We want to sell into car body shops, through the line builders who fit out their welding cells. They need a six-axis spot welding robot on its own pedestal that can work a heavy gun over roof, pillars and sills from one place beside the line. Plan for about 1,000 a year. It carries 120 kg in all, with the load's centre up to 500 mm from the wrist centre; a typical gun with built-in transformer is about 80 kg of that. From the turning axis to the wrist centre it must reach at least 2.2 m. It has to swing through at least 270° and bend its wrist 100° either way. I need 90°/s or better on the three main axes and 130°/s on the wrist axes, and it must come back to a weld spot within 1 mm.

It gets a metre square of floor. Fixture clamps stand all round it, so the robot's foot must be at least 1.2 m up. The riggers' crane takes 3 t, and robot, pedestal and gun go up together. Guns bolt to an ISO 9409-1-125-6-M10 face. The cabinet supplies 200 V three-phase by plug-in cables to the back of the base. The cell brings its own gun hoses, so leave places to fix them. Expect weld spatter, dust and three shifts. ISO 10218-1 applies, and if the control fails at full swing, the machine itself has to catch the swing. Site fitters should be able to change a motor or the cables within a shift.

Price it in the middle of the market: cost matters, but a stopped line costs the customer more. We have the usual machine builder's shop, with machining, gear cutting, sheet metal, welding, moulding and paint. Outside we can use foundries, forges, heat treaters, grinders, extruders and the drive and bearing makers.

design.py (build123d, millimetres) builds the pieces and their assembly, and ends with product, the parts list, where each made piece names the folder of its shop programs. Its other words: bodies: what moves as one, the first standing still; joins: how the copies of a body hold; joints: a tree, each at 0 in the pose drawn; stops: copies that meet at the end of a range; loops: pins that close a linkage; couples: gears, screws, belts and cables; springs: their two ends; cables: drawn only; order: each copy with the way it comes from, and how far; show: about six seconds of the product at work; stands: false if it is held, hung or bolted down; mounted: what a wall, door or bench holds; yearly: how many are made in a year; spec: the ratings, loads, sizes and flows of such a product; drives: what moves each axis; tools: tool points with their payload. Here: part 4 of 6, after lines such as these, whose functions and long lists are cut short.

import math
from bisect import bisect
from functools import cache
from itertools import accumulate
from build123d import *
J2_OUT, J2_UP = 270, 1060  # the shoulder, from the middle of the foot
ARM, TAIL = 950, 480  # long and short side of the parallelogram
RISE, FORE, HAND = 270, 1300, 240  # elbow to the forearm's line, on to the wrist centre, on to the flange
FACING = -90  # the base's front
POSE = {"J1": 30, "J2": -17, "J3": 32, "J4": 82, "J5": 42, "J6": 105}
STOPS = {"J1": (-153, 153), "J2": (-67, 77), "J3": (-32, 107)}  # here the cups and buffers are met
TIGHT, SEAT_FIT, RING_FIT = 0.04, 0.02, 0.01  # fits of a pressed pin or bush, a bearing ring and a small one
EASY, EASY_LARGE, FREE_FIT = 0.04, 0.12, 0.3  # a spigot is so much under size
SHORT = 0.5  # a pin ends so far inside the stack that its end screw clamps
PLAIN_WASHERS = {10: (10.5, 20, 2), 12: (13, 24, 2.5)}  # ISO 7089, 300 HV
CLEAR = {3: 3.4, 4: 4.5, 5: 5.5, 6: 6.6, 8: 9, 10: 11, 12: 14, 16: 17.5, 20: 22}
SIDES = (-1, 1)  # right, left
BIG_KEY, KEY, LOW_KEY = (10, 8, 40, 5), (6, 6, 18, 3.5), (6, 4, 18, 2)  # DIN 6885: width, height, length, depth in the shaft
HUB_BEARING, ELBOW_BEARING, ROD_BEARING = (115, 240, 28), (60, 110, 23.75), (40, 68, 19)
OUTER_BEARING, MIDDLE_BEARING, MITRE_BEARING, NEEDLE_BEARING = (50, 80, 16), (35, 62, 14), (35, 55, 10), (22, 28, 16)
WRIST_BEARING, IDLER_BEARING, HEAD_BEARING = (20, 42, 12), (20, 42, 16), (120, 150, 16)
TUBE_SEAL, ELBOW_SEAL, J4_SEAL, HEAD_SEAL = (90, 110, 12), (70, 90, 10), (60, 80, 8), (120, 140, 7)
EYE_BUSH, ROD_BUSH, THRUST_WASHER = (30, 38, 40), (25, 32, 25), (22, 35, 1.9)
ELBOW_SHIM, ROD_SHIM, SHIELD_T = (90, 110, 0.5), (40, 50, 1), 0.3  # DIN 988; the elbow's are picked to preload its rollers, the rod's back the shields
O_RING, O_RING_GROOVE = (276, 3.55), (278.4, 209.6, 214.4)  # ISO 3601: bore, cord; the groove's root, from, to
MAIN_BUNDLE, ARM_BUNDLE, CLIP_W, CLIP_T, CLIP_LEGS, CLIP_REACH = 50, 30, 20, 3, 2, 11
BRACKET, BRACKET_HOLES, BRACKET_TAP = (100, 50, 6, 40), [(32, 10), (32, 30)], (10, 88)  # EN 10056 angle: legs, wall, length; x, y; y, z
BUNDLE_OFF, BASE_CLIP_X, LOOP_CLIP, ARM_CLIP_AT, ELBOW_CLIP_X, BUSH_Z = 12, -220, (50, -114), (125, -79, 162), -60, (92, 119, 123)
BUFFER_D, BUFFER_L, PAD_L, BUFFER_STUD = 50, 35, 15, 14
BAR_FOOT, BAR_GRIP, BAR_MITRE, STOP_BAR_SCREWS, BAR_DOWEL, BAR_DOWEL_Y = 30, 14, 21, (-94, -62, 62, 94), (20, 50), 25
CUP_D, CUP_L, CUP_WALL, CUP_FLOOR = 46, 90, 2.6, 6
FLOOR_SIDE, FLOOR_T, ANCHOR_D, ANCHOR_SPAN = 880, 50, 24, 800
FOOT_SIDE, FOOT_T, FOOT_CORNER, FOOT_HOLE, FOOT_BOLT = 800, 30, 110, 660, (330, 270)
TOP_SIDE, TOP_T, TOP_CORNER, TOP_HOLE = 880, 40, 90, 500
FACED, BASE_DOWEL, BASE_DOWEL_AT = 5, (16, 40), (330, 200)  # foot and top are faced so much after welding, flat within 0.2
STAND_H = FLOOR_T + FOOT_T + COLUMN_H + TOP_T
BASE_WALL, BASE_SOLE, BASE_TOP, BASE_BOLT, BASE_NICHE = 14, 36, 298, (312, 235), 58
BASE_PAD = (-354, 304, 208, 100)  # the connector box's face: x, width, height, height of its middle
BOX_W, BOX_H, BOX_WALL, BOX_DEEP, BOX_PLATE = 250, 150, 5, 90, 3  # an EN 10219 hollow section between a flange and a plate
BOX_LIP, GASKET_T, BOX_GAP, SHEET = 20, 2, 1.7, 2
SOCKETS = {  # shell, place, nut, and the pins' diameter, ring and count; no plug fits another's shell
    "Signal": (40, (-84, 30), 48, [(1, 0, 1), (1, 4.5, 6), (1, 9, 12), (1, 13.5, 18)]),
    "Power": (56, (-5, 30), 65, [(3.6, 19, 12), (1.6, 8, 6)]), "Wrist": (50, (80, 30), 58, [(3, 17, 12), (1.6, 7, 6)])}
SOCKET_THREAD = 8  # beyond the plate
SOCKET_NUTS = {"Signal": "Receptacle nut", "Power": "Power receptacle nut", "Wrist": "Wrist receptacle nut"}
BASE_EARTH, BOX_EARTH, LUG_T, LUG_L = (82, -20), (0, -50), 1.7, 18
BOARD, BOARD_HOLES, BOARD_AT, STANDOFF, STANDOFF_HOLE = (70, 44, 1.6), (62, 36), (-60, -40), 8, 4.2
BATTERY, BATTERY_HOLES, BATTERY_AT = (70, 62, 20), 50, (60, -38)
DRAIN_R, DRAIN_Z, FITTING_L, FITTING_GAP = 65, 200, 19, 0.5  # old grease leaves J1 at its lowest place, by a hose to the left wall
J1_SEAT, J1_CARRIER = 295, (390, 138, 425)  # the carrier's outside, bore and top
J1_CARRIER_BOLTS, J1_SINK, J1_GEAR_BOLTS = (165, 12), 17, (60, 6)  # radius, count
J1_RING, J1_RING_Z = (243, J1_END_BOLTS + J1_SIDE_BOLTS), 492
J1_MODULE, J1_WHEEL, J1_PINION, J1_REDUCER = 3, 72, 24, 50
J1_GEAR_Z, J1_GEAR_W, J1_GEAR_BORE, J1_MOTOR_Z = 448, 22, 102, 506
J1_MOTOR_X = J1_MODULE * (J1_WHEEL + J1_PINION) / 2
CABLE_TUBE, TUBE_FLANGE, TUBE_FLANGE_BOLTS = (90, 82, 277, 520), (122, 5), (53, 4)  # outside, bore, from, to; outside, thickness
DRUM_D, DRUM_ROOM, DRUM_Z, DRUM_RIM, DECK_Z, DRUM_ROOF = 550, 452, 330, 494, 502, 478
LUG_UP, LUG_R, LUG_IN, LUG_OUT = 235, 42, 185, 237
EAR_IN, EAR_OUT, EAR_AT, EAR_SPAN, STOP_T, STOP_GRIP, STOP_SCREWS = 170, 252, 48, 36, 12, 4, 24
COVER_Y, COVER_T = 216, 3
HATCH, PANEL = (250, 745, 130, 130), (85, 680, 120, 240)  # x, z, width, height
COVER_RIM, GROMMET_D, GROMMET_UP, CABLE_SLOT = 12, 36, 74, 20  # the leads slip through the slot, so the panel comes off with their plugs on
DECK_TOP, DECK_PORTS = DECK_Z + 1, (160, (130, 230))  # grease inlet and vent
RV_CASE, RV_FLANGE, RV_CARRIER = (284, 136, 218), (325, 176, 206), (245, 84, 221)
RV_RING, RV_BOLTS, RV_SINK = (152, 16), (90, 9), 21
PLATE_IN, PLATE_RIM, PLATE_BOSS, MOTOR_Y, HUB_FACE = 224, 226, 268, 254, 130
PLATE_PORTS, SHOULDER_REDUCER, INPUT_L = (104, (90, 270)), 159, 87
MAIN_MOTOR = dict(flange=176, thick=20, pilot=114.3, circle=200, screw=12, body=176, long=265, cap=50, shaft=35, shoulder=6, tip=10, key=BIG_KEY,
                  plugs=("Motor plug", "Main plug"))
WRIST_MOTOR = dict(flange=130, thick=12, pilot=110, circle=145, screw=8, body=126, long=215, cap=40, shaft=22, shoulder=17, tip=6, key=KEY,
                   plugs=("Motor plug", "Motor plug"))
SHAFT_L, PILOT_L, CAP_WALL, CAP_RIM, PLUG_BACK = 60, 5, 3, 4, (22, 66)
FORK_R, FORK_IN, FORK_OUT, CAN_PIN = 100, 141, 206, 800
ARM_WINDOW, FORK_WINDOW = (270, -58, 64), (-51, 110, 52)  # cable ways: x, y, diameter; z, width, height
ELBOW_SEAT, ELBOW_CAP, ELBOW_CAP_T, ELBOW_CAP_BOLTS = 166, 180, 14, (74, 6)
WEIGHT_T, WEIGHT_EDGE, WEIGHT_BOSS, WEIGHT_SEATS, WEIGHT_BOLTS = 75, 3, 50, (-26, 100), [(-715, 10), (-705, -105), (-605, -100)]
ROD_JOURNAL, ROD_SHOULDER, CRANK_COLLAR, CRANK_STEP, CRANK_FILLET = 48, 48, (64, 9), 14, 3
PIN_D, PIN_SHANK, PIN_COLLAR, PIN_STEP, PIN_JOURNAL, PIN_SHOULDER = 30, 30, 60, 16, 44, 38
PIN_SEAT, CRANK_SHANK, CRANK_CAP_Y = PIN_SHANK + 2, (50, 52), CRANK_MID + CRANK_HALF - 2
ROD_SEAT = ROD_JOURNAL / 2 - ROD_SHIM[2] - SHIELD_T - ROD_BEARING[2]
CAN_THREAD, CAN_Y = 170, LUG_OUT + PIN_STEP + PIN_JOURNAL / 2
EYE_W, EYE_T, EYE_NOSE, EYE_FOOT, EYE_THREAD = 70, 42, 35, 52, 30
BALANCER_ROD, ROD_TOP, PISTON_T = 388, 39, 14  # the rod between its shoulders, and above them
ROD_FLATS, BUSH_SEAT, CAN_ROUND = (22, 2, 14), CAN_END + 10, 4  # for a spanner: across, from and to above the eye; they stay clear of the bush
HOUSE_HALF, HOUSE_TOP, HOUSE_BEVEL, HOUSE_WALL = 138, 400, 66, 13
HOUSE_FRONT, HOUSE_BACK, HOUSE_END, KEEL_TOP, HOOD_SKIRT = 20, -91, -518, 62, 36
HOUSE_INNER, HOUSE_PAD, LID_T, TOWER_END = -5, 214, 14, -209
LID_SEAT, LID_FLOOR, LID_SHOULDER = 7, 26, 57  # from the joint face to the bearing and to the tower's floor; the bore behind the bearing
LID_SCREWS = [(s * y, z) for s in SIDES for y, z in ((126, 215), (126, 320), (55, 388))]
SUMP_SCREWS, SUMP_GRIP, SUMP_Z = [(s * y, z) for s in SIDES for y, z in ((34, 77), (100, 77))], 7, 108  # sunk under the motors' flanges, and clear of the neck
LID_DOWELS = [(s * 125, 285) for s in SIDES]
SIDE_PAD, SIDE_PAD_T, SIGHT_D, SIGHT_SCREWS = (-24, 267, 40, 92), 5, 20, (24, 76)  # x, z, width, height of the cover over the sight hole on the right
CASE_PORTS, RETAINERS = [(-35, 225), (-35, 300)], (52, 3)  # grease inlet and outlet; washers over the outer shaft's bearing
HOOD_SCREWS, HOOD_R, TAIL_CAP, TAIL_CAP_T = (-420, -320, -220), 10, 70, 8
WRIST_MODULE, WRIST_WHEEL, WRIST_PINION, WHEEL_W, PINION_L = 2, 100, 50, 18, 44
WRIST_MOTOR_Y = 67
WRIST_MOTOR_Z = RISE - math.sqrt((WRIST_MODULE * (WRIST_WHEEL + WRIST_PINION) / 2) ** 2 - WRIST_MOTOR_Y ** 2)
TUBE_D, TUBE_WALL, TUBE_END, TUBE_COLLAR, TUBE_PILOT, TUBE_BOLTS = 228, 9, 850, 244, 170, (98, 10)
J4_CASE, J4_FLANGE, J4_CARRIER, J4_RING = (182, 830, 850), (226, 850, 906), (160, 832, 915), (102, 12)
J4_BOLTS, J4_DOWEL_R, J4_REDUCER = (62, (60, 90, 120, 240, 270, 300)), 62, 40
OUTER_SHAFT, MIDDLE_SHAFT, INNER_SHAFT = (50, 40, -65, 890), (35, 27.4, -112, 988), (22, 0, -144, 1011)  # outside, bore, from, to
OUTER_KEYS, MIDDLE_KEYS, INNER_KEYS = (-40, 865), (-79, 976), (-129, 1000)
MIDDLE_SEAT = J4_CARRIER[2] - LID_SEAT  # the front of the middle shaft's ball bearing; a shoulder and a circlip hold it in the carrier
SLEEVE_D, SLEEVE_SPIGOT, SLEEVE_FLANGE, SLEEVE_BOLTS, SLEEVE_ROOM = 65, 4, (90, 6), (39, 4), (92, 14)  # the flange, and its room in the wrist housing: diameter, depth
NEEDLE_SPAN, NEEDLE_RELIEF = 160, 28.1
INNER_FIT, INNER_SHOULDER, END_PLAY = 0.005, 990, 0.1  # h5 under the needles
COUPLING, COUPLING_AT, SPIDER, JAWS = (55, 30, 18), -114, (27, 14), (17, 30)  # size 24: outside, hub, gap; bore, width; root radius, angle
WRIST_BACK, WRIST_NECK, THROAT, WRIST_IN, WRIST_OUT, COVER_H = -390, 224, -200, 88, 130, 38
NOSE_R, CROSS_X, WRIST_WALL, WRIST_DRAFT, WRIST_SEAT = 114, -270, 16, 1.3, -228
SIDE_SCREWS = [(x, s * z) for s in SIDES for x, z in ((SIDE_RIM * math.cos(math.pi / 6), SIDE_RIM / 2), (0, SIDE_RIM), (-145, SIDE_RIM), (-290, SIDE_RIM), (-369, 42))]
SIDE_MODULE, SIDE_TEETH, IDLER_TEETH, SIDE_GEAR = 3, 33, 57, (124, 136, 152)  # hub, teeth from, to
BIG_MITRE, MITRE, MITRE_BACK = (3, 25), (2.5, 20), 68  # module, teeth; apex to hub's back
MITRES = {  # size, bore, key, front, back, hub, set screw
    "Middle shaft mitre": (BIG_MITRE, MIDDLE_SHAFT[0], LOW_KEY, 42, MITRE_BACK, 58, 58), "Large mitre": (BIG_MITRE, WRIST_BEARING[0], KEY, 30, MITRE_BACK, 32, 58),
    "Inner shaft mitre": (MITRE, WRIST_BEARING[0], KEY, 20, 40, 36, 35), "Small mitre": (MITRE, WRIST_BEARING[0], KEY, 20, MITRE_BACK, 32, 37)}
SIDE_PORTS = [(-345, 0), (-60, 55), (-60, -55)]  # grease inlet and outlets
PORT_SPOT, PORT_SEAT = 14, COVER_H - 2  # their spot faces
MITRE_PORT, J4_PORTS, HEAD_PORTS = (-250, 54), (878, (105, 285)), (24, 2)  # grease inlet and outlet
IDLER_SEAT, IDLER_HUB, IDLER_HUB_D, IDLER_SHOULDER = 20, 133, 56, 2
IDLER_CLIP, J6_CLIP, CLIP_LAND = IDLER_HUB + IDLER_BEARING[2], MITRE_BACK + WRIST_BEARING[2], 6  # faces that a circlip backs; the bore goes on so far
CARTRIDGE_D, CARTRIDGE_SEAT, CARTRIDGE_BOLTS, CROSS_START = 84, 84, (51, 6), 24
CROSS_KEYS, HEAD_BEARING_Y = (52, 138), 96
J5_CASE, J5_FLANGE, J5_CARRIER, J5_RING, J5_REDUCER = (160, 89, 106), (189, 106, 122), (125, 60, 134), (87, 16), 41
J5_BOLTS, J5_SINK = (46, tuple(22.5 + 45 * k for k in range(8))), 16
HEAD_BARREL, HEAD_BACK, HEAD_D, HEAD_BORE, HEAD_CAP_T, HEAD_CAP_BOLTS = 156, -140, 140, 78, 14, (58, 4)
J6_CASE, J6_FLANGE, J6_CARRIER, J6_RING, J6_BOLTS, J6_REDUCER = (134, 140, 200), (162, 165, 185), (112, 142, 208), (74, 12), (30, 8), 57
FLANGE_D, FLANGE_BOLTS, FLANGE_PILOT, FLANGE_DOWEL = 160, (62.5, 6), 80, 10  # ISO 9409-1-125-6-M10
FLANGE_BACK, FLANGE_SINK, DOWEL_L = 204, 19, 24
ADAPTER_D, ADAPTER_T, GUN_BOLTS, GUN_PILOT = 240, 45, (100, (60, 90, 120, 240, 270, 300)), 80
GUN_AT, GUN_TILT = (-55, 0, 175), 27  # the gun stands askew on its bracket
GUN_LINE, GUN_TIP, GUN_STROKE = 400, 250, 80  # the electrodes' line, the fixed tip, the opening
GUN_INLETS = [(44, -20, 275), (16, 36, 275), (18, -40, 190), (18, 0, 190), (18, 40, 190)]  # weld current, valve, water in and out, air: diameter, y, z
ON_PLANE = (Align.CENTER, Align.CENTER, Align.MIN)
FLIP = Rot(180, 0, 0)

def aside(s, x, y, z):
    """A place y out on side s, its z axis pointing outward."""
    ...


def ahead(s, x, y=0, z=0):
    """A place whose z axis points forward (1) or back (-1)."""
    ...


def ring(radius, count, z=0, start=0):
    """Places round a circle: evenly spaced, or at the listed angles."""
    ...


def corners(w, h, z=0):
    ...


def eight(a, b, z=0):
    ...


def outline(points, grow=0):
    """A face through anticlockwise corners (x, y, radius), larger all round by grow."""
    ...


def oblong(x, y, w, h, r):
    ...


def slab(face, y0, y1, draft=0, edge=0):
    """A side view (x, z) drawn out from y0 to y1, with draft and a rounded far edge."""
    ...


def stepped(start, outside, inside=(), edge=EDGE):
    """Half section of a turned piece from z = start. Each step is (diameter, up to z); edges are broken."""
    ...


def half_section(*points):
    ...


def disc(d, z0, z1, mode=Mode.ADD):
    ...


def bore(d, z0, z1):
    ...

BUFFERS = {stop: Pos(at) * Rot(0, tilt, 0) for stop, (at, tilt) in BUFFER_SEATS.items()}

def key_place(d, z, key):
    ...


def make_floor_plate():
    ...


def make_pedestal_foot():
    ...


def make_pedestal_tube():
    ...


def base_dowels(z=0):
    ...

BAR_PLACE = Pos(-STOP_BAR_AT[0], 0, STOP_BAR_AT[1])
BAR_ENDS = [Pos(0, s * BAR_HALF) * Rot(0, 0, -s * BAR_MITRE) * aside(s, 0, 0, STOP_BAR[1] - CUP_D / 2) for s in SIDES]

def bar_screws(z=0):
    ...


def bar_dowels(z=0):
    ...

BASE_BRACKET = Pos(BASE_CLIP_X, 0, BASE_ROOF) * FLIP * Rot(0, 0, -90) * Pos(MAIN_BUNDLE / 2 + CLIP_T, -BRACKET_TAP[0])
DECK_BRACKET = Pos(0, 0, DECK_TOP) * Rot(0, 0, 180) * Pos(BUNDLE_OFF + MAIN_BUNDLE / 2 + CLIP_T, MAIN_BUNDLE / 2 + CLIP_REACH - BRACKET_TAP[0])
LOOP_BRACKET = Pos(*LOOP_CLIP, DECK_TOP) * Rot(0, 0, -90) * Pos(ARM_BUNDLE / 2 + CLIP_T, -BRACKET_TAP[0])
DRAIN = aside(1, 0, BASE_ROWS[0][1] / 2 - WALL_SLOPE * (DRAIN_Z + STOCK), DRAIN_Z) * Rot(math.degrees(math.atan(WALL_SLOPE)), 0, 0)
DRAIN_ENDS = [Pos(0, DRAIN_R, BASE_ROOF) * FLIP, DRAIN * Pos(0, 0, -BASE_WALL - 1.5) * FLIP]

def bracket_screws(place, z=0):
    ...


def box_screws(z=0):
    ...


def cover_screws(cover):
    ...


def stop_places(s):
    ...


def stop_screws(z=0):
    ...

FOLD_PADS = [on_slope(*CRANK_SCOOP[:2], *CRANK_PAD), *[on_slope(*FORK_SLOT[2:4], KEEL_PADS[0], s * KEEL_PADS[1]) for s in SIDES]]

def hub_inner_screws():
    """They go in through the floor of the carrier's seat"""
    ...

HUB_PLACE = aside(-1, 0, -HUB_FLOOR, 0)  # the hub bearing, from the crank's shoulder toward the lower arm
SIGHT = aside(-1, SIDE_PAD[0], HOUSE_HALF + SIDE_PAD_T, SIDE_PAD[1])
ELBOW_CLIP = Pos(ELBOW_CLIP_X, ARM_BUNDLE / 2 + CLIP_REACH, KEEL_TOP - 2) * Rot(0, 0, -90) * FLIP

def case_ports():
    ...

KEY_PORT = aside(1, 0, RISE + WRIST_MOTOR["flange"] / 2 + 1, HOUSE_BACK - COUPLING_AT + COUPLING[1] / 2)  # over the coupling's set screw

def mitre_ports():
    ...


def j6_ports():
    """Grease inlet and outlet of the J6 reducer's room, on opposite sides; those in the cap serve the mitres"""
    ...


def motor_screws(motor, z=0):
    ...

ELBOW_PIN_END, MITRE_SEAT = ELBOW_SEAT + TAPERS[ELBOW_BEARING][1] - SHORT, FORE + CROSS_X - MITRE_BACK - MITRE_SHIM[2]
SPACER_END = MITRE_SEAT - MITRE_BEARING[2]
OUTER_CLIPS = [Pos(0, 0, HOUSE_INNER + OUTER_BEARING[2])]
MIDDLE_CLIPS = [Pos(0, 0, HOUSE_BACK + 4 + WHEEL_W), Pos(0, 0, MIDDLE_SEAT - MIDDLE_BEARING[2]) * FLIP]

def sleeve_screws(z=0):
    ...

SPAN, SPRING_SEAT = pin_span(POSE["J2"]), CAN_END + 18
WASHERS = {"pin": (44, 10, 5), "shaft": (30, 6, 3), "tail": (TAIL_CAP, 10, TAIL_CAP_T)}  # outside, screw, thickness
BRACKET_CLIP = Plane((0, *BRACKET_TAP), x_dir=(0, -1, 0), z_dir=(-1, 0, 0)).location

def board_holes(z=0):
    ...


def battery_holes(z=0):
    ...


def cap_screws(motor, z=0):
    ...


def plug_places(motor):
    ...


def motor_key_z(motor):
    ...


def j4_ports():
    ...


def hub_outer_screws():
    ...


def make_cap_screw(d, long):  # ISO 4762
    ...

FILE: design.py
def make_nut(d, across, high, insert=0):
    with BuildPart() as nut:
        with BuildSketch():
            RegularPolygon(across / 2, 6, major_radius=False)
            Circle(d / 2, mode=Mode.SUBTRACT)
        extrude(amount=high)
        if insert:
            revolve(half_section((d / 2, high), (0.47 * across, high), (0.4 * across, high + insert), (d / 2, high + insert)))
    return nut.part


def make_key(w, h, long, _):
    with BuildPart() as key:
        with BuildSketch():
            SlotOverall(long, w)
        extrude(amount=h)
    return key.part


def make_nipple():  # DIN 71412 A M6
    with BuildPart() as nipple:
        revolve(stepped(-5.5, [(6, 0), (8, 3), (4.5, 6), (6.5, 10)]))
    return nipple.part

def make_hose_fitting():
    with BuildPart() as fitting:
        with BuildSketch():
            RegularPolygon(6, 6, major_radius=False)
        extrude(amount=4)
        revolve(stepped(-5, [(6, 0), (11.8, FITTING_L - 2.5), (10, FITTING_L)]))
        bore(3, -5, 2)
        bore(6.2, 2, FITTING_L)
    return fitting.part


def make_buffer(long):
    with BuildPart() as buffer:
        revolve(stepped(-BUFFER_STUD, [(10, 0), (BUFFER_D, long)], edge=1.5))
    return buffer.part


def make_grommet():
    with BuildPart() as grommet:
        revolve(stepped(-3, [(GROMMET_D + 5, 0), (GROMMET_D, COVER_T), (GROMMET_D + 8, COVER_T + 4)], [(GROMMET_D - 8, COVER_T + 4)]))
        Box(0.3, GROMMET_D, GROMMET_D, align=(Align.CENTER, Align.MAX, Align.CENTER), mode=Mode.SUBTRACT)  # its split
    return grommet.part


def make_cable_bush():
    (z0, z1, z2), d = BUSH_Z, ARM_WINDOW[2]
    with BuildPart() as bush:
        revolve(stepped(z0, [(d + 2, z1), (d + 10, z2)], [(ARM_BUNDLE, z2)], 1))
    return bush.part


def make_clip(d):
    """A lined P-clip: its screw is the origin, and the bundle runs along y."""
    with BuildPart() as clip:
        extrude(outline(oblong((d / 2 + CLIP_REACH - 8) / 2, 0, d / 2 + CLIP_REACH + 8, CLIP_W - 2, 4)), amount=CLIP_LEGS)
        with Locations(aside(1, d / 2 + CLIP_REACH, 0, d / 2 + CLIP_T)):
            disc(d + 2 * CLIP_T - 0.4, -CLIP_W / 2, CLIP_W / 2)
            bore(d, -CLIP_W / 2, CLIP_W / 2)
        bore(CLEAR[6], 0, CLIP_LEGS)
    return clip.part


def make_earth_lug():
    with BuildPart() as lug:
        extrude(outline(oblong(0, 3.5, 10, 17, 4)), amount=LUG_T)
        with Locations(aside(1, 0, 0, 3)):
            disc(5.5, LUG_L - 8, LUG_L)
        bore(6.4, 0, LUG_T)
    return lug.part


def make_receptacle(kind):
    """Its flange lies inside the plate and its nut outside, so it leaves the box with its leads on."""
    d, _, _, pins = SOCKETS[kind]
    with BuildPart() as receptacle:
        revolve(stepped(-16, [(d, -BOX_PLATE - 3), (d + 10, -BOX_PLATE), (d, SOCKET_THREAD), (d - 2, 25)], [(0, 11), (d - 6, 25)]))
        for pin, *circle in pins:
            with Locations(ring(*circle)):
                disc(pin, 11, 20)
    return receptacle.part


def make_receptacle_nut(kind):
    d, _, across, _ = SOCKETS[kind]
    return make_nut(d, across, 6)


def make_standoff():
    with BuildPart() as standoff:
        revolve(stepped(0, [(STANDOFF_HOLE, STANDOFF)], [(3, STANDOFF)], 0))
    return standoff.part


def make_battery_case():
    with BuildPart() as case:
        Box(*BATTERY, align=ON_PLANE)
        fillet(case.edges().filter_by(Axis.Z), 4)
        with Locations(ring(BATTERY_HOLES / 2, 2)):
            bore(4, 0, 10)
        disc(7.5, -BOX_PLATE - 2, 0)  # the leads' sleeve
    return case.part


def make_backup_board():
    with BuildPart() as board:
        Box(*BOARD, align=ON_PLANE)
        with Locations(corners(*BOARD_HOLES)):
            bore(3.2, 0, BOARD[2])
    return board.part


GUN_FOOT = (Pos(GUN_AT) * Rot(0, -GUN_TILT, 0)).inverse()


def make_gun_body():
    """Foot, bracket, transformer and cylinder of a C gun; x runs along the electrodes."""
    heel = [(p.X, p.Z) for p in ((GUN_FOOT * Pos(s * 80, 0, 18)).position for s in SIDES)]
    with BuildPart() as gun:
        with Locations(GUN_FOOT):
            add(Solid.revolve(stepped(-5, [(GUN_PILOT - EASY, 0), (ADAPTER_D - 14, 20)]), 360, Axis.Z))
        add(slab(outline([*heel, (110, 150), (110, 330), (-140, 330), (-140, 110)]), -60, 60))
        with Locations((-170, 0, 235)):
            Box(460, 146, 190)
        chamfer(gun.edges().filter_by(Axis.X).group_by(SortBy.LENGTH)[-1], 16)
        with Locations((-20, 0, GUN_LINE - 20)):
            Box(120, 96, 130)
        with Locations(ahead(1, 0, 0, GUN_LINE)):
            disc(104, -340, -80)
            with Locations((0, 0, -352), (0, 0, -92)):
                Box(116, 116, 24)
            with Locations(corners(92, 92)):
                disc(10, -372, -80)
            bore(36.1, -200, 40)
        for d, y, z in GUN_INLETS:
            with Locations(ahead(-1, -400, y, z)):
                disc(d, 0, 20)
                bore(d - 6, 2, 20)
        with Locations([GUN_FOOT * p for p in ring(*GUN_BOLTS)]):
            bore(CLEAR[10], 0, 20)
    return gun.part


def make_gun_arm():
    with BuildPart() as arm:
        add(slab(outline([(110, 180), (300, 180, 60), (380, 300, 60), (380, GUN_LINE + 25, 10), (320, GUN_LINE + 25, 5), (320, 310, 30), (275, 255, 30), (110, 255)]), -22, 22))
        with Locations(ahead(1, 0, 0, GUN_LINE)):
            add(Solid.revolve(stepped(GUN_TIP, [(16, GUN_TIP + 22), (24, 321)], edge=4), 360, Axis.Z))
    return arm.part


def make_gun_ram():
    end = GUN_TIP - GUN_STROKE
    with BuildPart() as ram:
        with Locations(ahead(1, 0, 0, GUN_LINE)):
            add(Solid.revolve(stepped(-200, [(36, end - 70), (24, end - 22), (16, end)], edge=4), 360, Axis.Z))
    return ram.part


# Where each copy sits, on which body, in the order of assembly

BASE = Pos(0, 0, STAND_H) * Rot(0, 0, FACING)
TURRET = BASE * Rot(0, 0, POSE["J1"])
SHOULDER = TURRET * Pos(J2_OUT, 0, J2_UP)
LOWER = SHOULDER * Rot(0, POSE["J2"] - 90, 0)
CRANK = SHOULDER * Rot(0, POSE["J3"], 0)
LINK = CRANK * Pos(-TAIL, 0, 0) * Rot(0, POSE["J2"] - POSE["J3"] - 90, 0)
ELBOW = LOWER * Pos(ARM, 0, 0) * Rot(0, 90 + POSE["J3"] - POSE["J2"], 0)
LINE = ELBOW * ahead(1, 0, 0, RISE)
ROLLED = LINE * Rot(0, 0, POSE["J4"])
WRIST = ELBOW * Pos(FORE, 0, RISE) * Rot(POSE["J4"], 0, 0)
TILT = WRIST * Rot(0, POSE["J5"], 0)
NOSE = TILT * ahead(1, 0)
TOOL = NOSE * Rot(0, 0, POSE["J6"])
GUN = TOOL * Pos(0, 0, HAND + ADAPTER_T) * GUN_FOOT.inverse()
BOX = BASE * ahead(-1, BASE_PAD[0], 0, BASE_PAD[3])
CAN_LEAN = math.degrees(math.asin(CAN_PIN * math.sin(math.radians(POSE["J2"])) / SPAN))
CANS = {s: SHOULDER * Pos(0, s * CAN_Y, LUG_UP) * Rot(0, CAN_LEAN, 0) * Pos(0, 0, SPAN) for s in SIDES}
HANDS = {-1: "right", 1: "left"}
X, Y, Z, DOWN = (1, 0, 0), (0, 1, 0), (0, 0, 1), (0, 0, -1)

PLACES, BODIES, SCREWS, JOINS, END_STOPS, BENCHES = {}, {"base": []}, {}, [], [], [[]]


def up(z):
    return Pos(0, 0, z)


def point(frame, *p):
    return [round(v, 4) for v in (frame * Pos(*p or (0, 0, 0))).position]


def heading(frame, way=Z):
    return [round(v, 8) for v in ((frame * Pos(*way)).position - frame.position).normalized()]


def copy(piece, body, *places):
    """Names of new copies of a piece."""
    known = PLACES.setdefault(piece, [])
    names = [f"{piece}-{len(known) + k + 1}" for k in range(len(places))]
    known += places
    BODIES.setdefault(body, []).extend(names)
    return names


def put(names, frame, way=Z, travel=250):
    BENCHES[-1].append({"put": names, "from": heading(frame, way), "travel": travel})


def by_way_of(frame, *moves):
    """The last thing put comes round a corner: further moves, from its place outward."""
    step = BENCHES[-1][-1]
    first = Vector(step.pop("from")) * step.pop("travel")
    step["path"] = [list(first), *[list(Vector(point(frame, *move)) - frame.position) for move in moves]]


def fit(piece, body, place, way=Z, travel=250, **joins):
    """One copy goes in along its own axis; press= or weld= names what it is joined to."""
    name, = copy(piece, body, place)
    put([name], place, way, travel)
    JOINS.extend([name, other, how] for how, other in joins.items())
    return name


def screw(piece, size, body, frame, places=(Location(),), deep=0):
    SCREWS[piece] = size
    put(copy(piece, body, *[frame * p for p in places]), frame * places[0], travel=deep + size[1] + 10)


def bench():
    BENCHES.append([])


def mount(group, frame, way=Z, travel=400):
    """What was built on the bench goes in as one."""
    steps = BENCHES.pop()
    BENCHES[-1].append({"group": group, "steps": steps})
    put(["@" + group], frame, way, travel)


def bearing(piece, place, inner, outer, way=Z, travel=120):
    """inner, outer: the body of each ring, and the copy that it sits tight in or on."""
    names = [copy(f"{piece} {race}", body, place)[0] for race, (body, _) in (("inner", inner), ("outer", outer))]
    put(names, place, way, travel)
    JOINS.extend([name, holder, "press"] for name, (_, holder) in zip(names, (inner, outer)) if holder)


def key(size, body, shaft, frame, d, z):
    fit({BIG_KEY: "Motor key", KEY: "Key", LOW_KEY: "Low key"}[size], body, frame * key_place(d, z, size), travel=12, press=shaft)


def shaft_end(body, frame):
    fit("Shaft washer", body, frame, travel=30)
    fit("Shaft screw", body, frame * up(WASHERS["shaft"][2]), travel=30)


def pin_end(body, frame, washer="Pin washer", piece="Pin screw", size=(10, 25), deep=0):
    fit(washer, body, frame, travel=deep + 30)
    screw(piece, size, body, frame * up(WASHERS[washer.split()[0].lower()][2]), deep=deep)


def screw_on_washer(joint, size, body, frame, places):
    put(copy(f"{joint} washer", body, *[frame * p for p in places]), frame * places[0], travel=size[1])
    screw(f"{joint} screw", size, body, frame, [p * up(PLAIN_WASHERS[size[0]][2]) for p in places])


def grease(body, frame, places):
    """The inlet of a grease room, then its outlets."""
    for k, at in enumerate(places):
        fit("Grease plug" if k else "Grease nipple", body, frame * at, travel=20)


def clip(piece, body, frame):
    fit(piece, body, frame, travel=200)
    screw("Clip screw", (6, 10), body, frame * up(CLIP_LEGS))


def cable_bracket(body, frame, piece, turn=0):
    bench()
    name = fit("Cable bracket", body, frame)
    clip(piece, body, frame * BRACKET_CLIP * Rot(0, 0, turn))
    mount(f"{name} with its clip", frame, travel=120)
    screw("Bracket screw", (6, 16), body, frame, bracket_screws(Location(), BRACKET[2]))


def end_stop(piece, axis, end, body, place, striker):
    name = fit(piece, body, place, travel=20)
    END_STOPS.append({"joint": axis, "at": STOPS[axis][end] - POSE[axis], "between": [striker, name]})


def eye_block(body, frame):
    name = fit("Eye block", body, frame, Y, 40)
    fit("Eye bush", body, frame * up(-EYE_BUSH[2] / 2), travel=60, press=name)


def mitre(piece, body, frame, shaft, over, travel=250):
    """A mitre gear on a shaft that is so much over size."""
    _, d, *_, screw_z = MITRES[piece]
    bench()
    name = fit(piece, body, frame, press=shaft)
    fit("Mitre screw", body, frame * aside(1, 0, (d + over) / 2 + 6, screw_z), travel=30)
    mount(f"{name} with its screw", frame, DOWN, travel)


def coupling_hub(frame, shaft, under):
    """Half of the J6 motor's jaw coupling, slid warm on and off a shaft that is so much under size."""
    bench()
    name = fit("Coupling hub", "inner shaft", frame, press=shaft)
    fit("Set screw", "inner shaft", frame * aside(-1, 0, (INNER_SHAFT[0] - under) / 2 + 8, COUPLING[1] / 2), travel=30)
    mount(f"{name} with its screw", frame, travel=120)


def meshed(driver, driver_teeth, place, teeth):
    """The place of a gear, turned so that its gaps meet the driver's teeth."""
    def facing(a, b):
        to = (a.inverse() * b * up(30)).position
        return math.degrees(math.atan2(to.Y, to.X)), Vector(heading(a, (-to.Y, to.X, 0)))
    (a, along_a), (b, along_b) = facing(driver, place), facing(place, driver)
    phase = math.copysign(1, along_a.dot(along_b)) * a * driver_teeth / 360 + 0.5
    return place * Rot(0, 0, (b - phase * 360 / teeth) % (360 / teeth))


MOTORS = {}


def motor(axis, body, frame, rotor, spin, plug_turn):
    """A motor with its cap, plugs and key, on the bench."""
    kind, sizes = ("Main", MAIN_MOTOR) if axis in ("J1", "J2", "J3") else ("Wrist", WRIST_MOTOR)
    bench()
    names = copy(f"{kind} motor", body, frame) + copy(f"{kind} rotor", rotor, spin)
    put(names + copy(f"{kind} brake", body, frame) + copy(f"{kind} pulse coder", body, frame), frame)
    fit(f"{kind} cap", body, frame * up(sizes["long"]), travel=60)
    screw("Cap screw", (4, 12), body, frame, cap_screws(sizes, sizes["long"] + CAP_RIM))
    key(sizes["key"], rotor, names[1], spin, sizes["shaft"], motor_key_z(sizes))
    plugs = [frame * p * Rot(0, 0, plug_turn) for p in plug_places(sizes)]
    for piece, at in zip(sizes["plugs"], plugs):
        fit(piece, body, at, travel=60)
    MOTORS[axis] = dict(kind=kind, sizes=sizes, body=body, frame=frame, by=names, plugs=plugs)


def mount_motor(axis, travel, *moves):
    m = MOTORS[axis]
    sizes, frame = m["sizes"], m["frame"]
    mount(f"{axis} motor", frame, travel=travel)
    by_way_of(frame, *moves)
    screw(f"{m['kind']} motor screw", {12: (12, 35), 8: (8, 25)}[sizes["screw"]], m["body"], frame, motor_screws(sizes, sizes["thick"]))


# Pedestal and base
fit("Floor plate", "base", Location())
bench()
fit("Pedestal foot", "base", up(FLOOR_T))
fit("Pedestal tube", "base", up(FLOOR_T + FOOT_T), weld="Pedestal foot-1")  # MAG fillets all round
fit("Pedestal top", "base", BASE * up(-TOP_T), weld="Pedestal tube-1")
mount("pedestal", Location())
for at in eight(*FOOT_BOLT, FLOOR_T + FOOT_T):
    screw("Pedestal screw", (20, 70), "base", at)
    by_way_of(Location(), (at.position.X, at.position.Y, 0))
for at in base_dowels(-BASE_DOWEL[1] / 2):
    fit("Base dowel", "base", BASE * at, travel=40, press="Pedestal top-1")
bench()
fit("Base", "base", BASE)
for at in DRAIN_ENDS:
    fit("Hose fitting", "base", BASE * at * up(FITTING_GAP), travel=20)
    by_way_of(BASE, (0, 0, -BASE_TOP))
fit("Grease plug", "base", BASE * DRAIN, travel=20)
cable_bracket("base", BASE * BASE_BRACKET, "Main clip", 90)
BOX_INSIDE = BOX_DEEP - BOX_PLATE
EARTHS = [BOX * Pos(*BASE_EARTH), BOX * Pos(*BOX_EARTH, BOX_INSIDE) * Rot(0, 180, 0)]
fit("Earth lug", "base", EARTHS[0], travel=20)
screw("Earth screw", (6, 12), "base", EARTHS[0] * up(LUG_T))
fit("Box gasket", "base", BOX, travel=30)
bench()
fit("Box flange", "base", BOX * up(BOX_GAP))
fit("Connector box", "base", BOX, weld="Box flange-1")  # tight MAG seams all round, at both ends
fit("Connector plate", "base", BOX * up(BOX_INSIDE), weld="Connector box-1")
screw("Earth screw", (6, 12), "base", BOX * Pos(*BOX_EARTH, BOX_DEEP))
fit("Earth lug", "base", EARTHS[1], travel=100)
fit("Earth nut", "base", EARTHS[1] * up(LUG_T), travel=100)
for at in board_holes(BOX_DEEP):
    fit("Standoff", "base", BOX * at * FLIP, DOWN, 20, press="Connector plate-1")
BOARD_PLACE = BOX * Pos(*BOARD_AT, BOX_DEEP - STANDOFF) * FLIP
fit("Backup board", "base", BOARD_PLACE, travel=100)
screw("Board screw", (3, 6), "base", BOARD_PLACE, corners(*BOARD_HOLES, BOARD[2]))
for kind, (_, at, *_) in SOCKETS.items():
    fit(f"{kind} receptacle", "base", BOX * Pos(*at, BOX_DEEP), DOWN, 120)
    fit(SOCKET_NUTS[kind], "base", BOX * Pos(*at, BOX_DEEP), travel=40)
fit("Battery case", "base", BOX * Pos(*BATTERY_AT, BOX_DEEP), travel=30)
screw("Battery screw", (4, 10), "base", BOX, [p * FLIP for p in battery_holes(BOX_INSIDE)])
mount("connector box", BOX)
screw("Box screw", (6, 16), "base", BOX, box_screws(BOX_GAP + BOX_WALL))
mount("base", BASE)
screw("Foot screw", (20, 70), "base", BASE, eight(*BASE_BOLT, BASE_SOLE))
for at in bar_dowels(-BAR_DOWEL[1] / 2):
    fit("Stop bar dowel", "base", BASE * BAR_PLACE * at, travel=40, press="Base-1")
fit("Stop bar", "base", BASE * BAR_PLACE)
screw("Stop bar screw", (16, 45), "base", BASE * BAR_PLACE, bar_screws(BAR_GRIP))
for end, at in enumerate(BAR_ENDS):
    end_stop("Crush cup", "J1", end, "base", BASE * BAR_PLACE * at, "Turret-1")
    screw("Cup screw", (10, 20), "base", BASE * BAR_PLACE * at * up(CUP_FLOOR), deep=CUP_L)

# J1: both rings of screws go in from above
fit("Cable tube", "base", BASE)
put(copy("Tube screw", "base", *[BASE * p for p in ring(*TUBE_FLANGE_BOLTS, J1_SEAT + TUBE_FLANGE[1])]), BASE, travel=30)
bench()
put(copy("J1 reducer carrier", "base", BASE) + copy("J1 reducer case", "turret", TURRET) + copy("J1 reducer input", "J1 input", TURRET), BASE)
fit("Centre gear", "J1 input", TURRET * up(J1_GEAR_Z))
screw("Centre gear screw", (8, 30), "J1 input", TURRET, ring(*J1_GEAR_BOLTS, J1_GEAR_Z + J1_GEAR_W - 9))
mount("J1 reducer", TURRET)
screw("J1 carrier screw", (16, 140), "base", BASE, ring(*J1_CARRIER_BOLTS, J1_CARRIER[2] - J1_SINK))
bench()
fit("Turret", "turret", TURRET)
fit("Tube seal", "turret", TURRET * up(DRUM_ROOF + TUBE_SEAL[2]) * FLIP, press="Turret-1")
mount("turret", TURRET)
screw("Turret screw", (12, 140), "turret", TURRET, ring(*J1_RING, J1_RING_Z))
cable_bracket("turret", TURRET * LOOP_BRACKET, "Arm clip", 90)
J1_MOTOR = TURRET * Pos(J1_MOTOR_X, 0, J1_MOTOR_Z) * Rot(0, 0, 90)
spin = meshed(TURRET, J1_WHEEL, J1_MOTOR, J1_PINION)
motor("J1", "turret", J1_MOTOR, "J1 rotor", spin, 90)
fit("J1 pinion", "J1 rotor", spin, DOWN, 70)
pin_end("J1 rotor", spin * up(-SHAFT_L - 0.5) * FLIP)
mount_motor("J1", 76, (0, 50, 0), (0, 0, 16), (0, 600, 0))  # from the rear, under the hubs
cable_bracket("turret", TURRET * DECK_BRACKET, "Main clip")
grease("turret", TURRET, ring(*DECK_PORTS, DECK_TOP))
for (axis, end), at in BUFFERS.items():
    end_stop("Buffer", axis, end, "turret", TURRET * at, "Lower arm-1" if axis == "J2" else "Crank-1")

# Shoulder
bench()
fit("Lower arm", "lower arm", LOWER)
fit("Cable bush", "lower arm", LOWER * Pos(*ARM_WINDOW[:2]), travel=60, press="Lower arm-1")
ARM_CLIP = LOWER * Pos(ARM_CLIP_AT) * Rot(0, 0, -90)
clip("Arm clip", "lower arm", ARM_CLIP)
for at in FOLD_PADS:
    fit("Fold pad", "lower arm", LOWER * at, travel=20)
fit("Hub shim", "lower arm", LOWER * HUB_PLACE * up(HUB_BEARING[2]), DOWN, 60)
bench()
fit("Crank", "crank", CRANK)
put(copy("Hub bearing inner", "lower arm", LOWER * HUB_PLACE) + copy("Hub bearing outer", "crank", CRANK * HUB_PLACE), CRANK * HUB_PLACE, travel=120)
screw("Hub outer screw", (8, 35), "crank", CRANK * HUB_PLACE, hub_outer_screws())
CRANK_PIN = CRANK * aside(-1, -TAIL, -ROD_JOURNAL / 2 - CRANK_STEP, 0)
fit("Crank pin", "crank", CRANK_PIN, press="Crank-1")
pin_end("crank", CRANK * aside(1, -TAIL, CRANK_CAP_Y, 0), "Tail cap")
fit("Fillet ring", "crank", CRANK_PIN, travel=80)
mount("crank", CRANK, Y)
screw("Hub inner screw", (8, 70), "lower arm", LOWER * aside(-1, 0, 0, 0), hub_inner_screws(), HUB_FACE - RV_CARRIER[1])
mount("arm and crank", TURRET, travel=700)
for s, axis, link, frame in ((-1, "J2", "lower arm", LOWER), (1, "J3", "crank", CRANK)):
    cheek, hub = SHOULDER * aside(s, 0, 0, 0), frame * aside(s, 0, 0, 0)
    bench()
    reducer = copy("Shoulder reducer case", "turret", cheek) + copy("Shoulder reducer carrier", link, hub)
    put(reducer, cheek)
    fit("O-ring", "turret", cheek * up(sum(O_RING_GROOVE[1:]) / 2), travel=60, press=reducer[0])  # stretched into its groove
    mount(f"{axis} reducer", cheek)
    screw("Hub screw", (16, 140), link, hub, ring(*RV_BOLTS, RV_CARRIER[2] - RV_SINK))
    fit("Motor plate", "turret", cheek)
    screw("Plate screw", (12, 80), "turret", cheek, ring(*RV_RING, PLATE_RIM))
    grease("turret", cheek, ring(*PLATE_PORTS, MOTOR_Y)[::s])
    at = cheek * up(MOTOR_Y) * Rot(0, 0, s * 90)
    motor(axis, "turret", at, f"{axis} rotor", at, s * 60)
    fit("Shoulder reducer input", f"{axis} rotor", at, DOWN, 70)
    screw("Input gear screw", (10, 50), f"{axis} rotor", at * up(-INPUT_L) * FLIP)
    mount_motor(axis, 150)
    for at in stop_places(s):
        fit("Stop block", "turret", TURRET * at, travel=40)
        screw("Stop screw", (8, 20), "turret", TURRET * at, stop_screws(STOP_GRIP))

# Elbow
bench()
fit("Elbow housing", "forearm", ELBOW)
clip("Arm clip", "forearm", ELBOW * ELBOW_CLIP)
mount("elbow housing", ELBOW)
fit("Elbow pin", "forearm", ELBOW * aside(1, 0, 0, 0), travel=450)
for s in SIDES:
    prong = LOWER * aside(s, ARM, 0, 0)
    fit("Elbow spacer", "forearm", prong, travel=100)
    fit("Elbow seal", "lower arm", prong * up(FORK_IN + 6), travel=80, press="Lower arm-1")
    bearing("Elbow bearing", prong * up(ELBOW_SEAT + ELBOW_BEARING[2]) * FLIP, ("forearm", None), ("lower arm", "Lower arm-1"), DOWN)
    pin_end("forearm", prong * up(ELBOW_PIN_END + SHORT), "Tail cap")
    fit("Elbow shim", "lower arm", prong * up(ELBOW_SEAT + ELBOW_BEARING[2]), travel=40)
    fit("Elbow cap", "lower arm", prong, travel=40)
    screw("Elbow cap screw", (8, 20), "lower arm", prong, ring(*ELBOW_CAP_BOLTS, FORK_OUT + 6))

# Link rod and counterweight
bench()
fit("Link rod", "link rod", LINK)
for x, body in ((0, "crank"), (ARM, "forearm")):
    for s in SIDES:
        at = LINK * aside(s, x, ROD_SEAT, 0)
        if s > 0:
            fit("Cone spacer", body, at * up(-ROD_SEAT), travel=40)
        bearing("Rod bearing", at, (body, None), ("link rod", "Link rod-1"), travel=40)
        fit("Rod shield", body, at, travel=20)
        fit("Rod shim", body, at * up(ROD_BEARING[2] + SHIELD_T), travel=20)
mount("link rod", CRANK_PIN)
# The rod stands on the crank's pin before the elbow housing comes down over its upper eye.
first = next(k for k, step in enumerate(BENCHES[0]) if step.get("group") == "elbow housing")
BENCHES[0][first:] = BENCHES[0][-2:] + BENCHES[0][first:-2]
pin_end("crank", CRANK_PIN * up(CRANK_STEP + ROD_JOURNAL), "Tail cap")
fit("Tail pin", "forearm", ELBOW * aside(1, -TAIL, 0, 0), DOWN, 300)
fit("Tail sleeve", "forearm", ELBOW * aside(1, -TAIL, 0, 0))
for s in SIDES:
    at = ELBOW * aside(s, -TAIL, HOUSE_HALF - SHEET, 0)
    fit("Tail cap", "forearm", at, travel=30)
    screw("Pin screw", (10, 25), "forearm", at * up(TAIL_CAP_T))
for s, face, slabs, size in ((-1, WEIGHT_SEATS[0], 2, (20, 160)), (1, WEIGHT_SEATS[1], 1, (20, 90))):
    for k in range(slabs):
        fit("Counterweight", "crank", CRANK * Pos(0, face + s * (k + 0.5) * WEIGHT_T, 0), (0, s, 0))
    screw(f"{HANDS[s].title()} weight screw", size, "crank", CRANK, [aside(s, x, s * face + slabs * WEIGHT_T - 21, z) for x, z in WEIGHT_BOLTS])

# Balancers
for s, frame in CANS.items():
    can, ram, low = f"{HANDS[s]} can", f"{HANDS[s]} piston", frame * up(-SPAN)
    pins = [("turret", SHOULDER * aside(s, 0, LUG_OUT, LUG_UP)), ("lower arm", LOWER * aside(s, CAN_PIN, LUG_OUT, 0))]
    for body, at in pins:
        fit("Pivot pin", body, at, travel=80)
    bench()
    bottom = fit("Can bottom", can, frame)
    fit("Can", can, frame, weld=bottom)  # MAG seam all round
    fit("Rod bush", can, frame * up(BUSH_SEAT), travel=500, press=bottom)
    bench()
    fit("Balancer rod", ram, low * up(EYE_FOOT))
    eye_block(ram, low * Rot(-90, 0, 0))
    mount(f"{HANDS[s]} rod", frame, DOWN, 450)
    for piece in ("Outer spring", "Inner spring"):
        fit(piece, can, frame * up(SPRING_SEAT), travel=500)
    # A press holds the piston down while its nut goes on. Then a spacer under the eye holds the rod out, and the head is run home unloaded
    fit("Piston", ram, low * up(EYE_FOOT + BALANCER_ROD))
    fit("Piston nut", ram, low * up(EYE_FOOT + BALANCER_ROD + PISTON_T))
    fit("Can head", can, frame)
    fit("Head stud", can, frame * up(EYE_THREAD - EYE_FOOT))
    eye_block(can, frame * Rot(90, 0, 0))
    mount(f"{HANDS[s]} balancer", frame, (0, s, 0), 150)
    for body, at in pins:
        pin_end(body, at * up(PIN_STEP + PIN_JOURNAL), piece="Pivot screw", size=(10, 110))

# Forearm, its three shafts and their motors
fit("Forearm", "forearm", LINE)
screw_on_washer("Forearm", (10, 50), "forearm", LINE, [p * FLIP for p in ring(*TUBE_BOLTS, HOUSE_INNER)])  # 60 N m: 35 kN, 160 MPa under the washer
seals = copy("J4 reducer seal", "wrist", LINE * up(J4_CARRIER[1]), LINE * up(OUTER_SHAFT[3]) * FLIP)
put(copy("J4 reducer case", "forearm", LINE) + copy("J4 reducer carrier", "wrist", ROLLED) + copy("J4 reducer input", "outer shaft", LINE) + seals, LINE)
grease("forearm", LINE, j4_ports())
screw("J4 case screw", (8, 60), "forearm", LINE, ring(*J4_RING, TUBE_END + 44))
bench()
fit("Outer shaft", "outer shaft", LINE)
fit("Outer circlip", "outer shaft", LINE * OUTER_CLIPS[0], DOWN, 100)
bearing("Outer shaft bearing", LINE * up(HOUSE_INNER), ("outer shaft", "Outer shaft-1"), ("forearm", "Elbow housing-1"), DOWN)
for z in OUTER_KEYS:
    key(LOW_KEY, "outer shaft", "Outer shaft-1", LINE, OUTER_SHAFT[0], z)
fit("J4 wheel", "outer shaft", LINE, DOWN, press="Outer shaft-1")  # shrunk on, like the J5 wheel
mount("outer shaft", LINE, DOWN, 1450)  # it comes out again as one, and lays the forearm's screws bare
for at in ring(*RETAINERS):
    pin_end("forearm", ELBOW * ahead(-1, HOUSE_INNER, 0, RISE) * at, "Shaft washer", "Retainer screw", (6, 12), 100)
bench()
fit("Middle shaft", "middle shaft", LINE)
fit("Middle circlip", "middle shaft", LINE * MIDDLE_CLIPS[0], DOWN, 100)
key(LOW_KEY, "middle shaft", "Middle shaft-1", LINE, MIDDLE_SHAFT[0], MIDDLE_KEYS[0])
fit("J5 wheel", "middle shaft", LINE, DOWN, press="Middle shaft-1")
for at in (up(MIDDLE_SHAFT[2]), up(MIDDLE_SHAFT[3]) * FLIP):
    for deep in (NEEDLE_SPAN - NEEDLE_BEARING[2], 0):
        fit("Needle bearing", "middle shaft", LINE * at * up(deep), DOWN, deep + 30, press="Middle shaft-1")
mount("middle shaft", LINE, DOWN, 1550)
fit("Middle circlip", "middle shaft", LINE * MIDDLE_CLIPS[1], DOWN, 100)
bearing("Middle shaft bearing", LINE * up(MIDDLE_SEAT - MIDDLE_BEARING[2]), ("middle shaft", "Middle shaft-1"), ("wrist", "J4 reducer carrier-1"))
fit("Lid circlip", "wrist", LINE * up(MIDDLE_SEAT), travel=100)  # the same ring as in the lid; both shafts hang on it when the forearm points down
fit("Bearing sleeve", "wrist", ROLLED, travel=100)
screw("Sleeve screw", (6, 16), "wrist", ROLLED, sleeve_screws(SLEEVE_FLANGE[1]), 40)
fit("Mitre spacer", "middle shaft", LINE, travel=100)
bearing("Mitre bearing", LINE * up(SPACER_END), ("middle shaft", "Middle shaft-1"), ("wrist", "Bearing sleeve-1"))  # a flat tool pushes both rings until the inner meets the spacer
fit("Mitre shim", "middle shaft", LINE * up(MITRE_SEAT), travel=60)
key(LOW_KEY, "middle shaft", "Middle shaft-1", LINE, MIDDLE_SHAFT[0], MIDDLE_KEYS[1])
APEX = LINE * up(FORE + CROSS_X) * FLIP
mitre("Middle shaft mitre", "middle shaft", APEX, "Middle shaft-1", SEAT_FIT)
bench()
fit("Inner shaft", "inner shaft", LINE)
key(KEY, "inner shaft", "Inner shaft-1", LINE, WRIST_BEARING[0], INNER_KEYS[1])
mitre("Inner shaft mitre", "inner shaft", APEX, "Inner shaft-1", RING_FIT)

fit("Thrust washer", "inner shaft", LINE * up(MIDDLE_SHAFT[3] + END_PLAY), DOWN, 1200)
mount("inner shaft", LINE, travel=1200)
fit("Thrust washer", "inner shaft", LINE * up(COUPLING_AT), DOWN)
key(KEY, "inner shaft", "Inner shaft-1", LINE, INNER_SHAFT[0], INNER_KEYS[0])
LID = ELBOW * ahead(-1, HOUSE_BACK) * Rot(0, 0, 180)
for y, z in LID_DOWELS:
    fit("Dowel", "forearm", LID * Pos(y, z, -DOWEL_L / 2), travel=30, press="Elbow housing-1")
bench()
fit("Gear case lid", "forearm", LID)
# Shoulder and circlip hold the outer ring, and the rollers slide on the inner one as the forearm grows with heat
# The works shrinks that inner ring onto the shaft beforehand
bearing("Lid bearing", LINE * up(MIDDLE_SHAFT[2]), ("middle shaft", "Middle shaft-1"), ("forearm", "Gear case lid-1"))
fit("Lid circlip", "forearm", LINE * up(HOUSE_BACK - LID_SEAT), travel=30)
mount("gear case lid", LID, travel=450)
screw("Lid screw", (8, 30), "forearm", LID, [Pos(y, z, LID_T) for y, z in LID_SCREWS])
screw("Sump screw", (6, 20), "forearm", LID, [Pos(y, z, SUMP_GRIP) for y, z in SUMP_SCREWS])
coupling_hub(LINE * up(COUPLING_AT) * FLIP, "Inner shaft-1", INNER_FIT)
fit("Grease plug", "forearm", LID * KEY_PORT, travel=20)
fit("Coupling spider", "inner shaft", LINE * up(COUPLING_AT) * FLIP, travel=100)
for s, axis in ((1, "J4"), (-1, "J5")):
    at = LID * Pos(s * WRIST_MOTOR_Y, WRIST_MOTOR_Z, LID_T) * Rot(0, 0, -90)
    spin, shoulder = meshed(LINE, WRIST_WHEEL, at, WRIST_PINION), -WRIST_MOTOR["shoulder"]
    motor(axis, "forearm", at, f"{axis} rotor", spin, -s * 60)
    if axis == "J4":
        fit("Wrist pinion", "J4 rotor", spin * up(shoulder - PINION_L), DOWN, 60)
    else:
        fit("Wrist pinion", "J5 rotor", spin * up(shoulder) * FLIP, Z, 60)
    shaft_end(f"{axis} rotor", spin * up(shoulder - PINION_L) * FLIP)
    mount_motor(axis, 105, (-17, 0, 0), (0, 0, 68), (-450, 0, 0))
motor("J6", "forearm", LID * Pos(0, RISE, HOUSE_BACK - TOWER_END) * Rot(0, 0, 90), "inner shaft", LINE * up(TOWER_END) * FLIP, 90)
coupling_hub(LINE * up(TOWER_END + WRIST_MOTOR["shoulder"]), "Wrist rotor-3", RING_FIT)
mount_motor("J6", 400)
grease("forearm", ELBOW, case_ports())
fit("Sight cover", "forearm", ELBOW * SIGHT, travel=30)
screw("Cover screw", (6, 12), "forearm", ELBOW * SIGHT, corners(*SIGHT_SCREWS, COVER_T))
bench()
fit("Hood", "forearm", ELBOW)
fit("Hood end", "forearm", ELBOW * ahead(1, HOUSE_END), DOWN, 30, weld="Hood-1")  # TIG corner seam
mount("hood", ELBOW)
for s in SIDES:
    screw("Hood screw", (6, 16), "forearm", ELBOW, [aside(s, x, HOUSE_HALF, HOOD_SKIRT + 9) for x in HOOD_SCREWS])


# Wrist
def cartridge(body, frame, shaft, spin, gear):
    """A cross shaft with its mitre gear, on two bearings in a flanged cartridge."""
    bench()
    case = fit("Cartridge", body, frame)
    name = f"Cross shaft-{case[-1]}"
    bearing("Wrist bearing", frame * up(MITRE_BACK), (shaft, name), (body, case), DOWN)
    fit("Cross shaft", shaft, spin)
    bearing("Wrist bearing", frame * up(SIDE_GEAR[0] - WRIST_BEARING[2]), (shaft, None), (body, case))
    for z in CROSS_KEYS:
        key(KEY, shaft, name, spin, WRIST_BEARING[0], z)
    mitre(gear, shaft, spin, name, RING_FIT, 60)
    mount(shaft, frame, travel=200)
    screw("Cartridge screw", (8, 45), body, frame, ring(*CARTRIDGE_BOLTS, SIDE_GEAR[0] - 10))


AXLES = {"J5 cross shaft": meshed(APEX, BIG_MITRE[1], WRIST * aside(-1, CROSS_X, 0, 0), BIG_MITRE[1]), "J6 cross shaft": meshed(APEX, MITRE[1], WRIST * aside(1, CROSS_X, 0, 0), MITRE[1])}
for s, axis, last in ((-1, "J5", "J5 input"), (1, "J6", "J6 pivot shaft")):
    AXLES[f"{axis} idler"] = meshed(AXLES[f"{axis} cross shaft"], SIDE_TEETH, WRIST * aside(s, CROSS_X / 2, 0, 0), IDLER_TEETH)
    AXLES[last] = meshed(AXLES[f"{axis} idler"], IDLER_TEETH, WRIST * aside(s, 0, 0, 0), SIDE_TEETH)
AXLES["J6 input"] = meshed(AXLES["J6 pivot shaft"], MITRE[1], NOSE, MITRE[1])

fit("Dowel", "wrist", ROLLED * Pos(J4_DOWEL_R, 0, J4_CARRIER[2] - DOWEL_L / 2), travel=30, press="J4 reducer carrier-1")
fit("Wrist housing", "wrist", WRIST, X)
screw_on_washer("Wrist", (12, 180), "wrist", WRIST * ahead(1, WRIST_SEAT), ring(*J4_BOLTS))  # 100 N m: 50 kN, 170 MPa under the washer
grease("wrist", WRIST, mitre_ports())
cartridge("wrist", WRIST * aside(-1, CROSS_X, 0, 0), "J5 cross shaft", AXLES["J5 cross shaft"], "Large mitre")
cartridge("wrist", WRIST * aside(1, CROSS_X, 0, 0), "J6 cross shaft", AXLES["J6 cross shaft"], "Small mitre")
bench()
fit("Head", "head", TILT)
bench()
# The reducer comes with its input shaft packed apart. The shaft's end stands on the anvil while bearing and mitre are pressed on; then the reducer goes over it.
fit("J6 reducer input", "J6 input", AXLES["J6 input"])
bearing("Wrist bearing", NOSE * up(MITRE_BACK), ("J6 input", "J6 reducer input-1"), ("head", "Head-1"), DOWN)
key(KEY, "J6 input", "J6 reducer input-1", AXLES["J6 input"], WRIST_BEARING[0], CROSS_KEYS[0])
mount("J6 input shaft", NOSE)
fit("Wrist circlip", "head", NOSE * up(J6_CLIP), travel=150)
mitre("Small mitre", "J6 input", AXLES["J6 input"], "J6 reducer input-1", RING_FIT)
put(copy("J6 reducer case", "head", NOSE) + copy("J6 reducer carrier", "flange", TOOL), NOSE)
screw("J6 case screw", (6, 35), "head", NOSE, ring(*J6_RING, J6_FLANGE[2]))
fit("Head cap", "head", TILT * ahead(-1, HEAD_BACK), travel=30)
screw("Head cap screw", (6, 16), "head", TILT * ahead(-1, HEAD_BACK), ring(*HEAD_CAP_BOLTS, 7))
grease("head", TILT * ahead(-1, HEAD_BACK), ring(*HEAD_PORTS, HEAD_CAP_T))
grease("head", NOSE, j6_ports())
mount("head", WRIST, X)
RIGHT, LEFT = WRIST * aside(-1, 0, 0, 0), WRIST * aside(1, 0, 0, 0)
put(copy("J5 reducer case", "wrist", RIGHT) + copy("J5 reducer carrier", "head", TILT * aside(-1, 0, 0, 0)) + copy("J5 reducer input", "J5 input", AXLES["J5 input"]), RIGHT)
screw("J5 case screw", (6, 25), "wrist", RIGHT, ring(*J5_RING, J5_FLANGE[2]))
screw("J5 carrier screw", (10, 70), "head", TILT * aside(-1, 0, 0, 0), ring(*J5_BOLTS, J5_CARRIER[2] - J5_SINK))
key(KEY, "J5 input", "J5 reducer input-1", AXLES["J5 input"], WRIST_BEARING[0], CROSS_KEYS[1])
cartridge("head", TILT * aside(1, 0, 0, 0), "J6 pivot shaft", AXLES["J6 pivot shaft"], "Small mitre")
fit("Head seal", "wrist", LEFT * up(WRIST_IN + 0.5), travel=80, press="Wrist housing-1")
bearing("Head bearing", LEFT * up(HEAD_BEARING_Y), ("head", "Cartridge-3"), ("wrist", "Wrist housing-1"))
for s, axis, last in ((-1, "J5", "J5 input"), (1, "J6", "J6 pivot shaft")):
    for body in (f"{axis} cross shaft", last):
        fit("Side gear", body, AXLES[body], travel=50)
        shaft_end(body, AXLES[body] * up(SIDE_GEAR[2]))
    at = AXLES[f"{axis} idler"]
    fit("Idler pin", "wrist", at, travel=60, press="Wrist housing-1")
    bench()
    idler = fit("Idler", f"{axis} idler", at)
    bearing("Idler bearing", at * up(IDLER_HUB), ("wrist", None), (f"{axis} idler", idler))
    fit("Wrist circlip", f"{axis} idler", at * up(IDLER_CLIP), travel=30)
    mount(f"{axis} idler", at, travel=50)
    pin_end("wrist", at * up(IDLER_HUB + IDLER_BEARING[2]), "Shaft washer", "Idler screw", (6, 55))
    face = WRIST * aside(s, 0, WRIST_OUT, 0)
    fit("Side cover", "wrist", face, travel=60)
    screw("Side cover screw", (6, 35), "wrist", face, [Pos(x, z, COVER_H - 12) for x, z in SIDE_SCREWS])
    grease("wrist", face, [Pos(x, z, PORT_SEAT) for x, z in SIDE_PORTS])

# Turret covers, tool flange and gun
for s in SIDES:
    for piece, cover in (("Hatch", HATCH), ("Cable panel", PANEL)):
        at = TURRET * aside(s, cover[0], COVER_Y, cover[1]) * Rot(0, 0, 90 + s * 90)
        fit(piece, "turret", at, travel=30)
        screw("Cover screw", (6, 12), "turret", at * up(COVER_T), cover_screws(cover))
    fit("Grommet", "turret", at * Pos(0, GROMMET_UP), travel=20)
fit("Tool flange", "flange", TOOL, travel=40)
screw("Flange screw", (10, 35), "flange", TOOL, ring(*J6_BOLTS, HAND - FLANGE_SINK))
fit("Dowel", "flange", TOOL * Pos(0, FLANGE_BOLTS[0], HAND - 10), travel=30, press="Tool flange-1")
fit("Gun adapter", "flange", TOOL * up(HAND), travel=40)
screw("Adapter screw", (10, 50), "flange", TOOL, ring(*FLANGE_BOLTS, HAND + ADAPTER_T - 12))
put(copy("Gun body", "flange", GUN) + copy("Gun arm", "flange", GUN) + copy("Gun ram", "gun ram", GUN), TOOL)
screw("Gun screw", (10, 40), "flange", GUN * GUN_FOOT, ring(*GUN_BOLTS, 20))


def placed(piece, shape=None):
    shape = shape or make_cap_screw(*SCREWS[piece])
    return [at * shape for at in PLACES[piece]]


if __name__ == "__main__":
    assembly = Compound(children=[
        *placed("Floor plate", make_floor_plate()),  # Floor plate
        *placed("Pedestal foot", make_pedestal_foot()),  # Pedestal foot
        *placed("Pedestal tube", make_pedestal_tube()),  # Pedestal tube
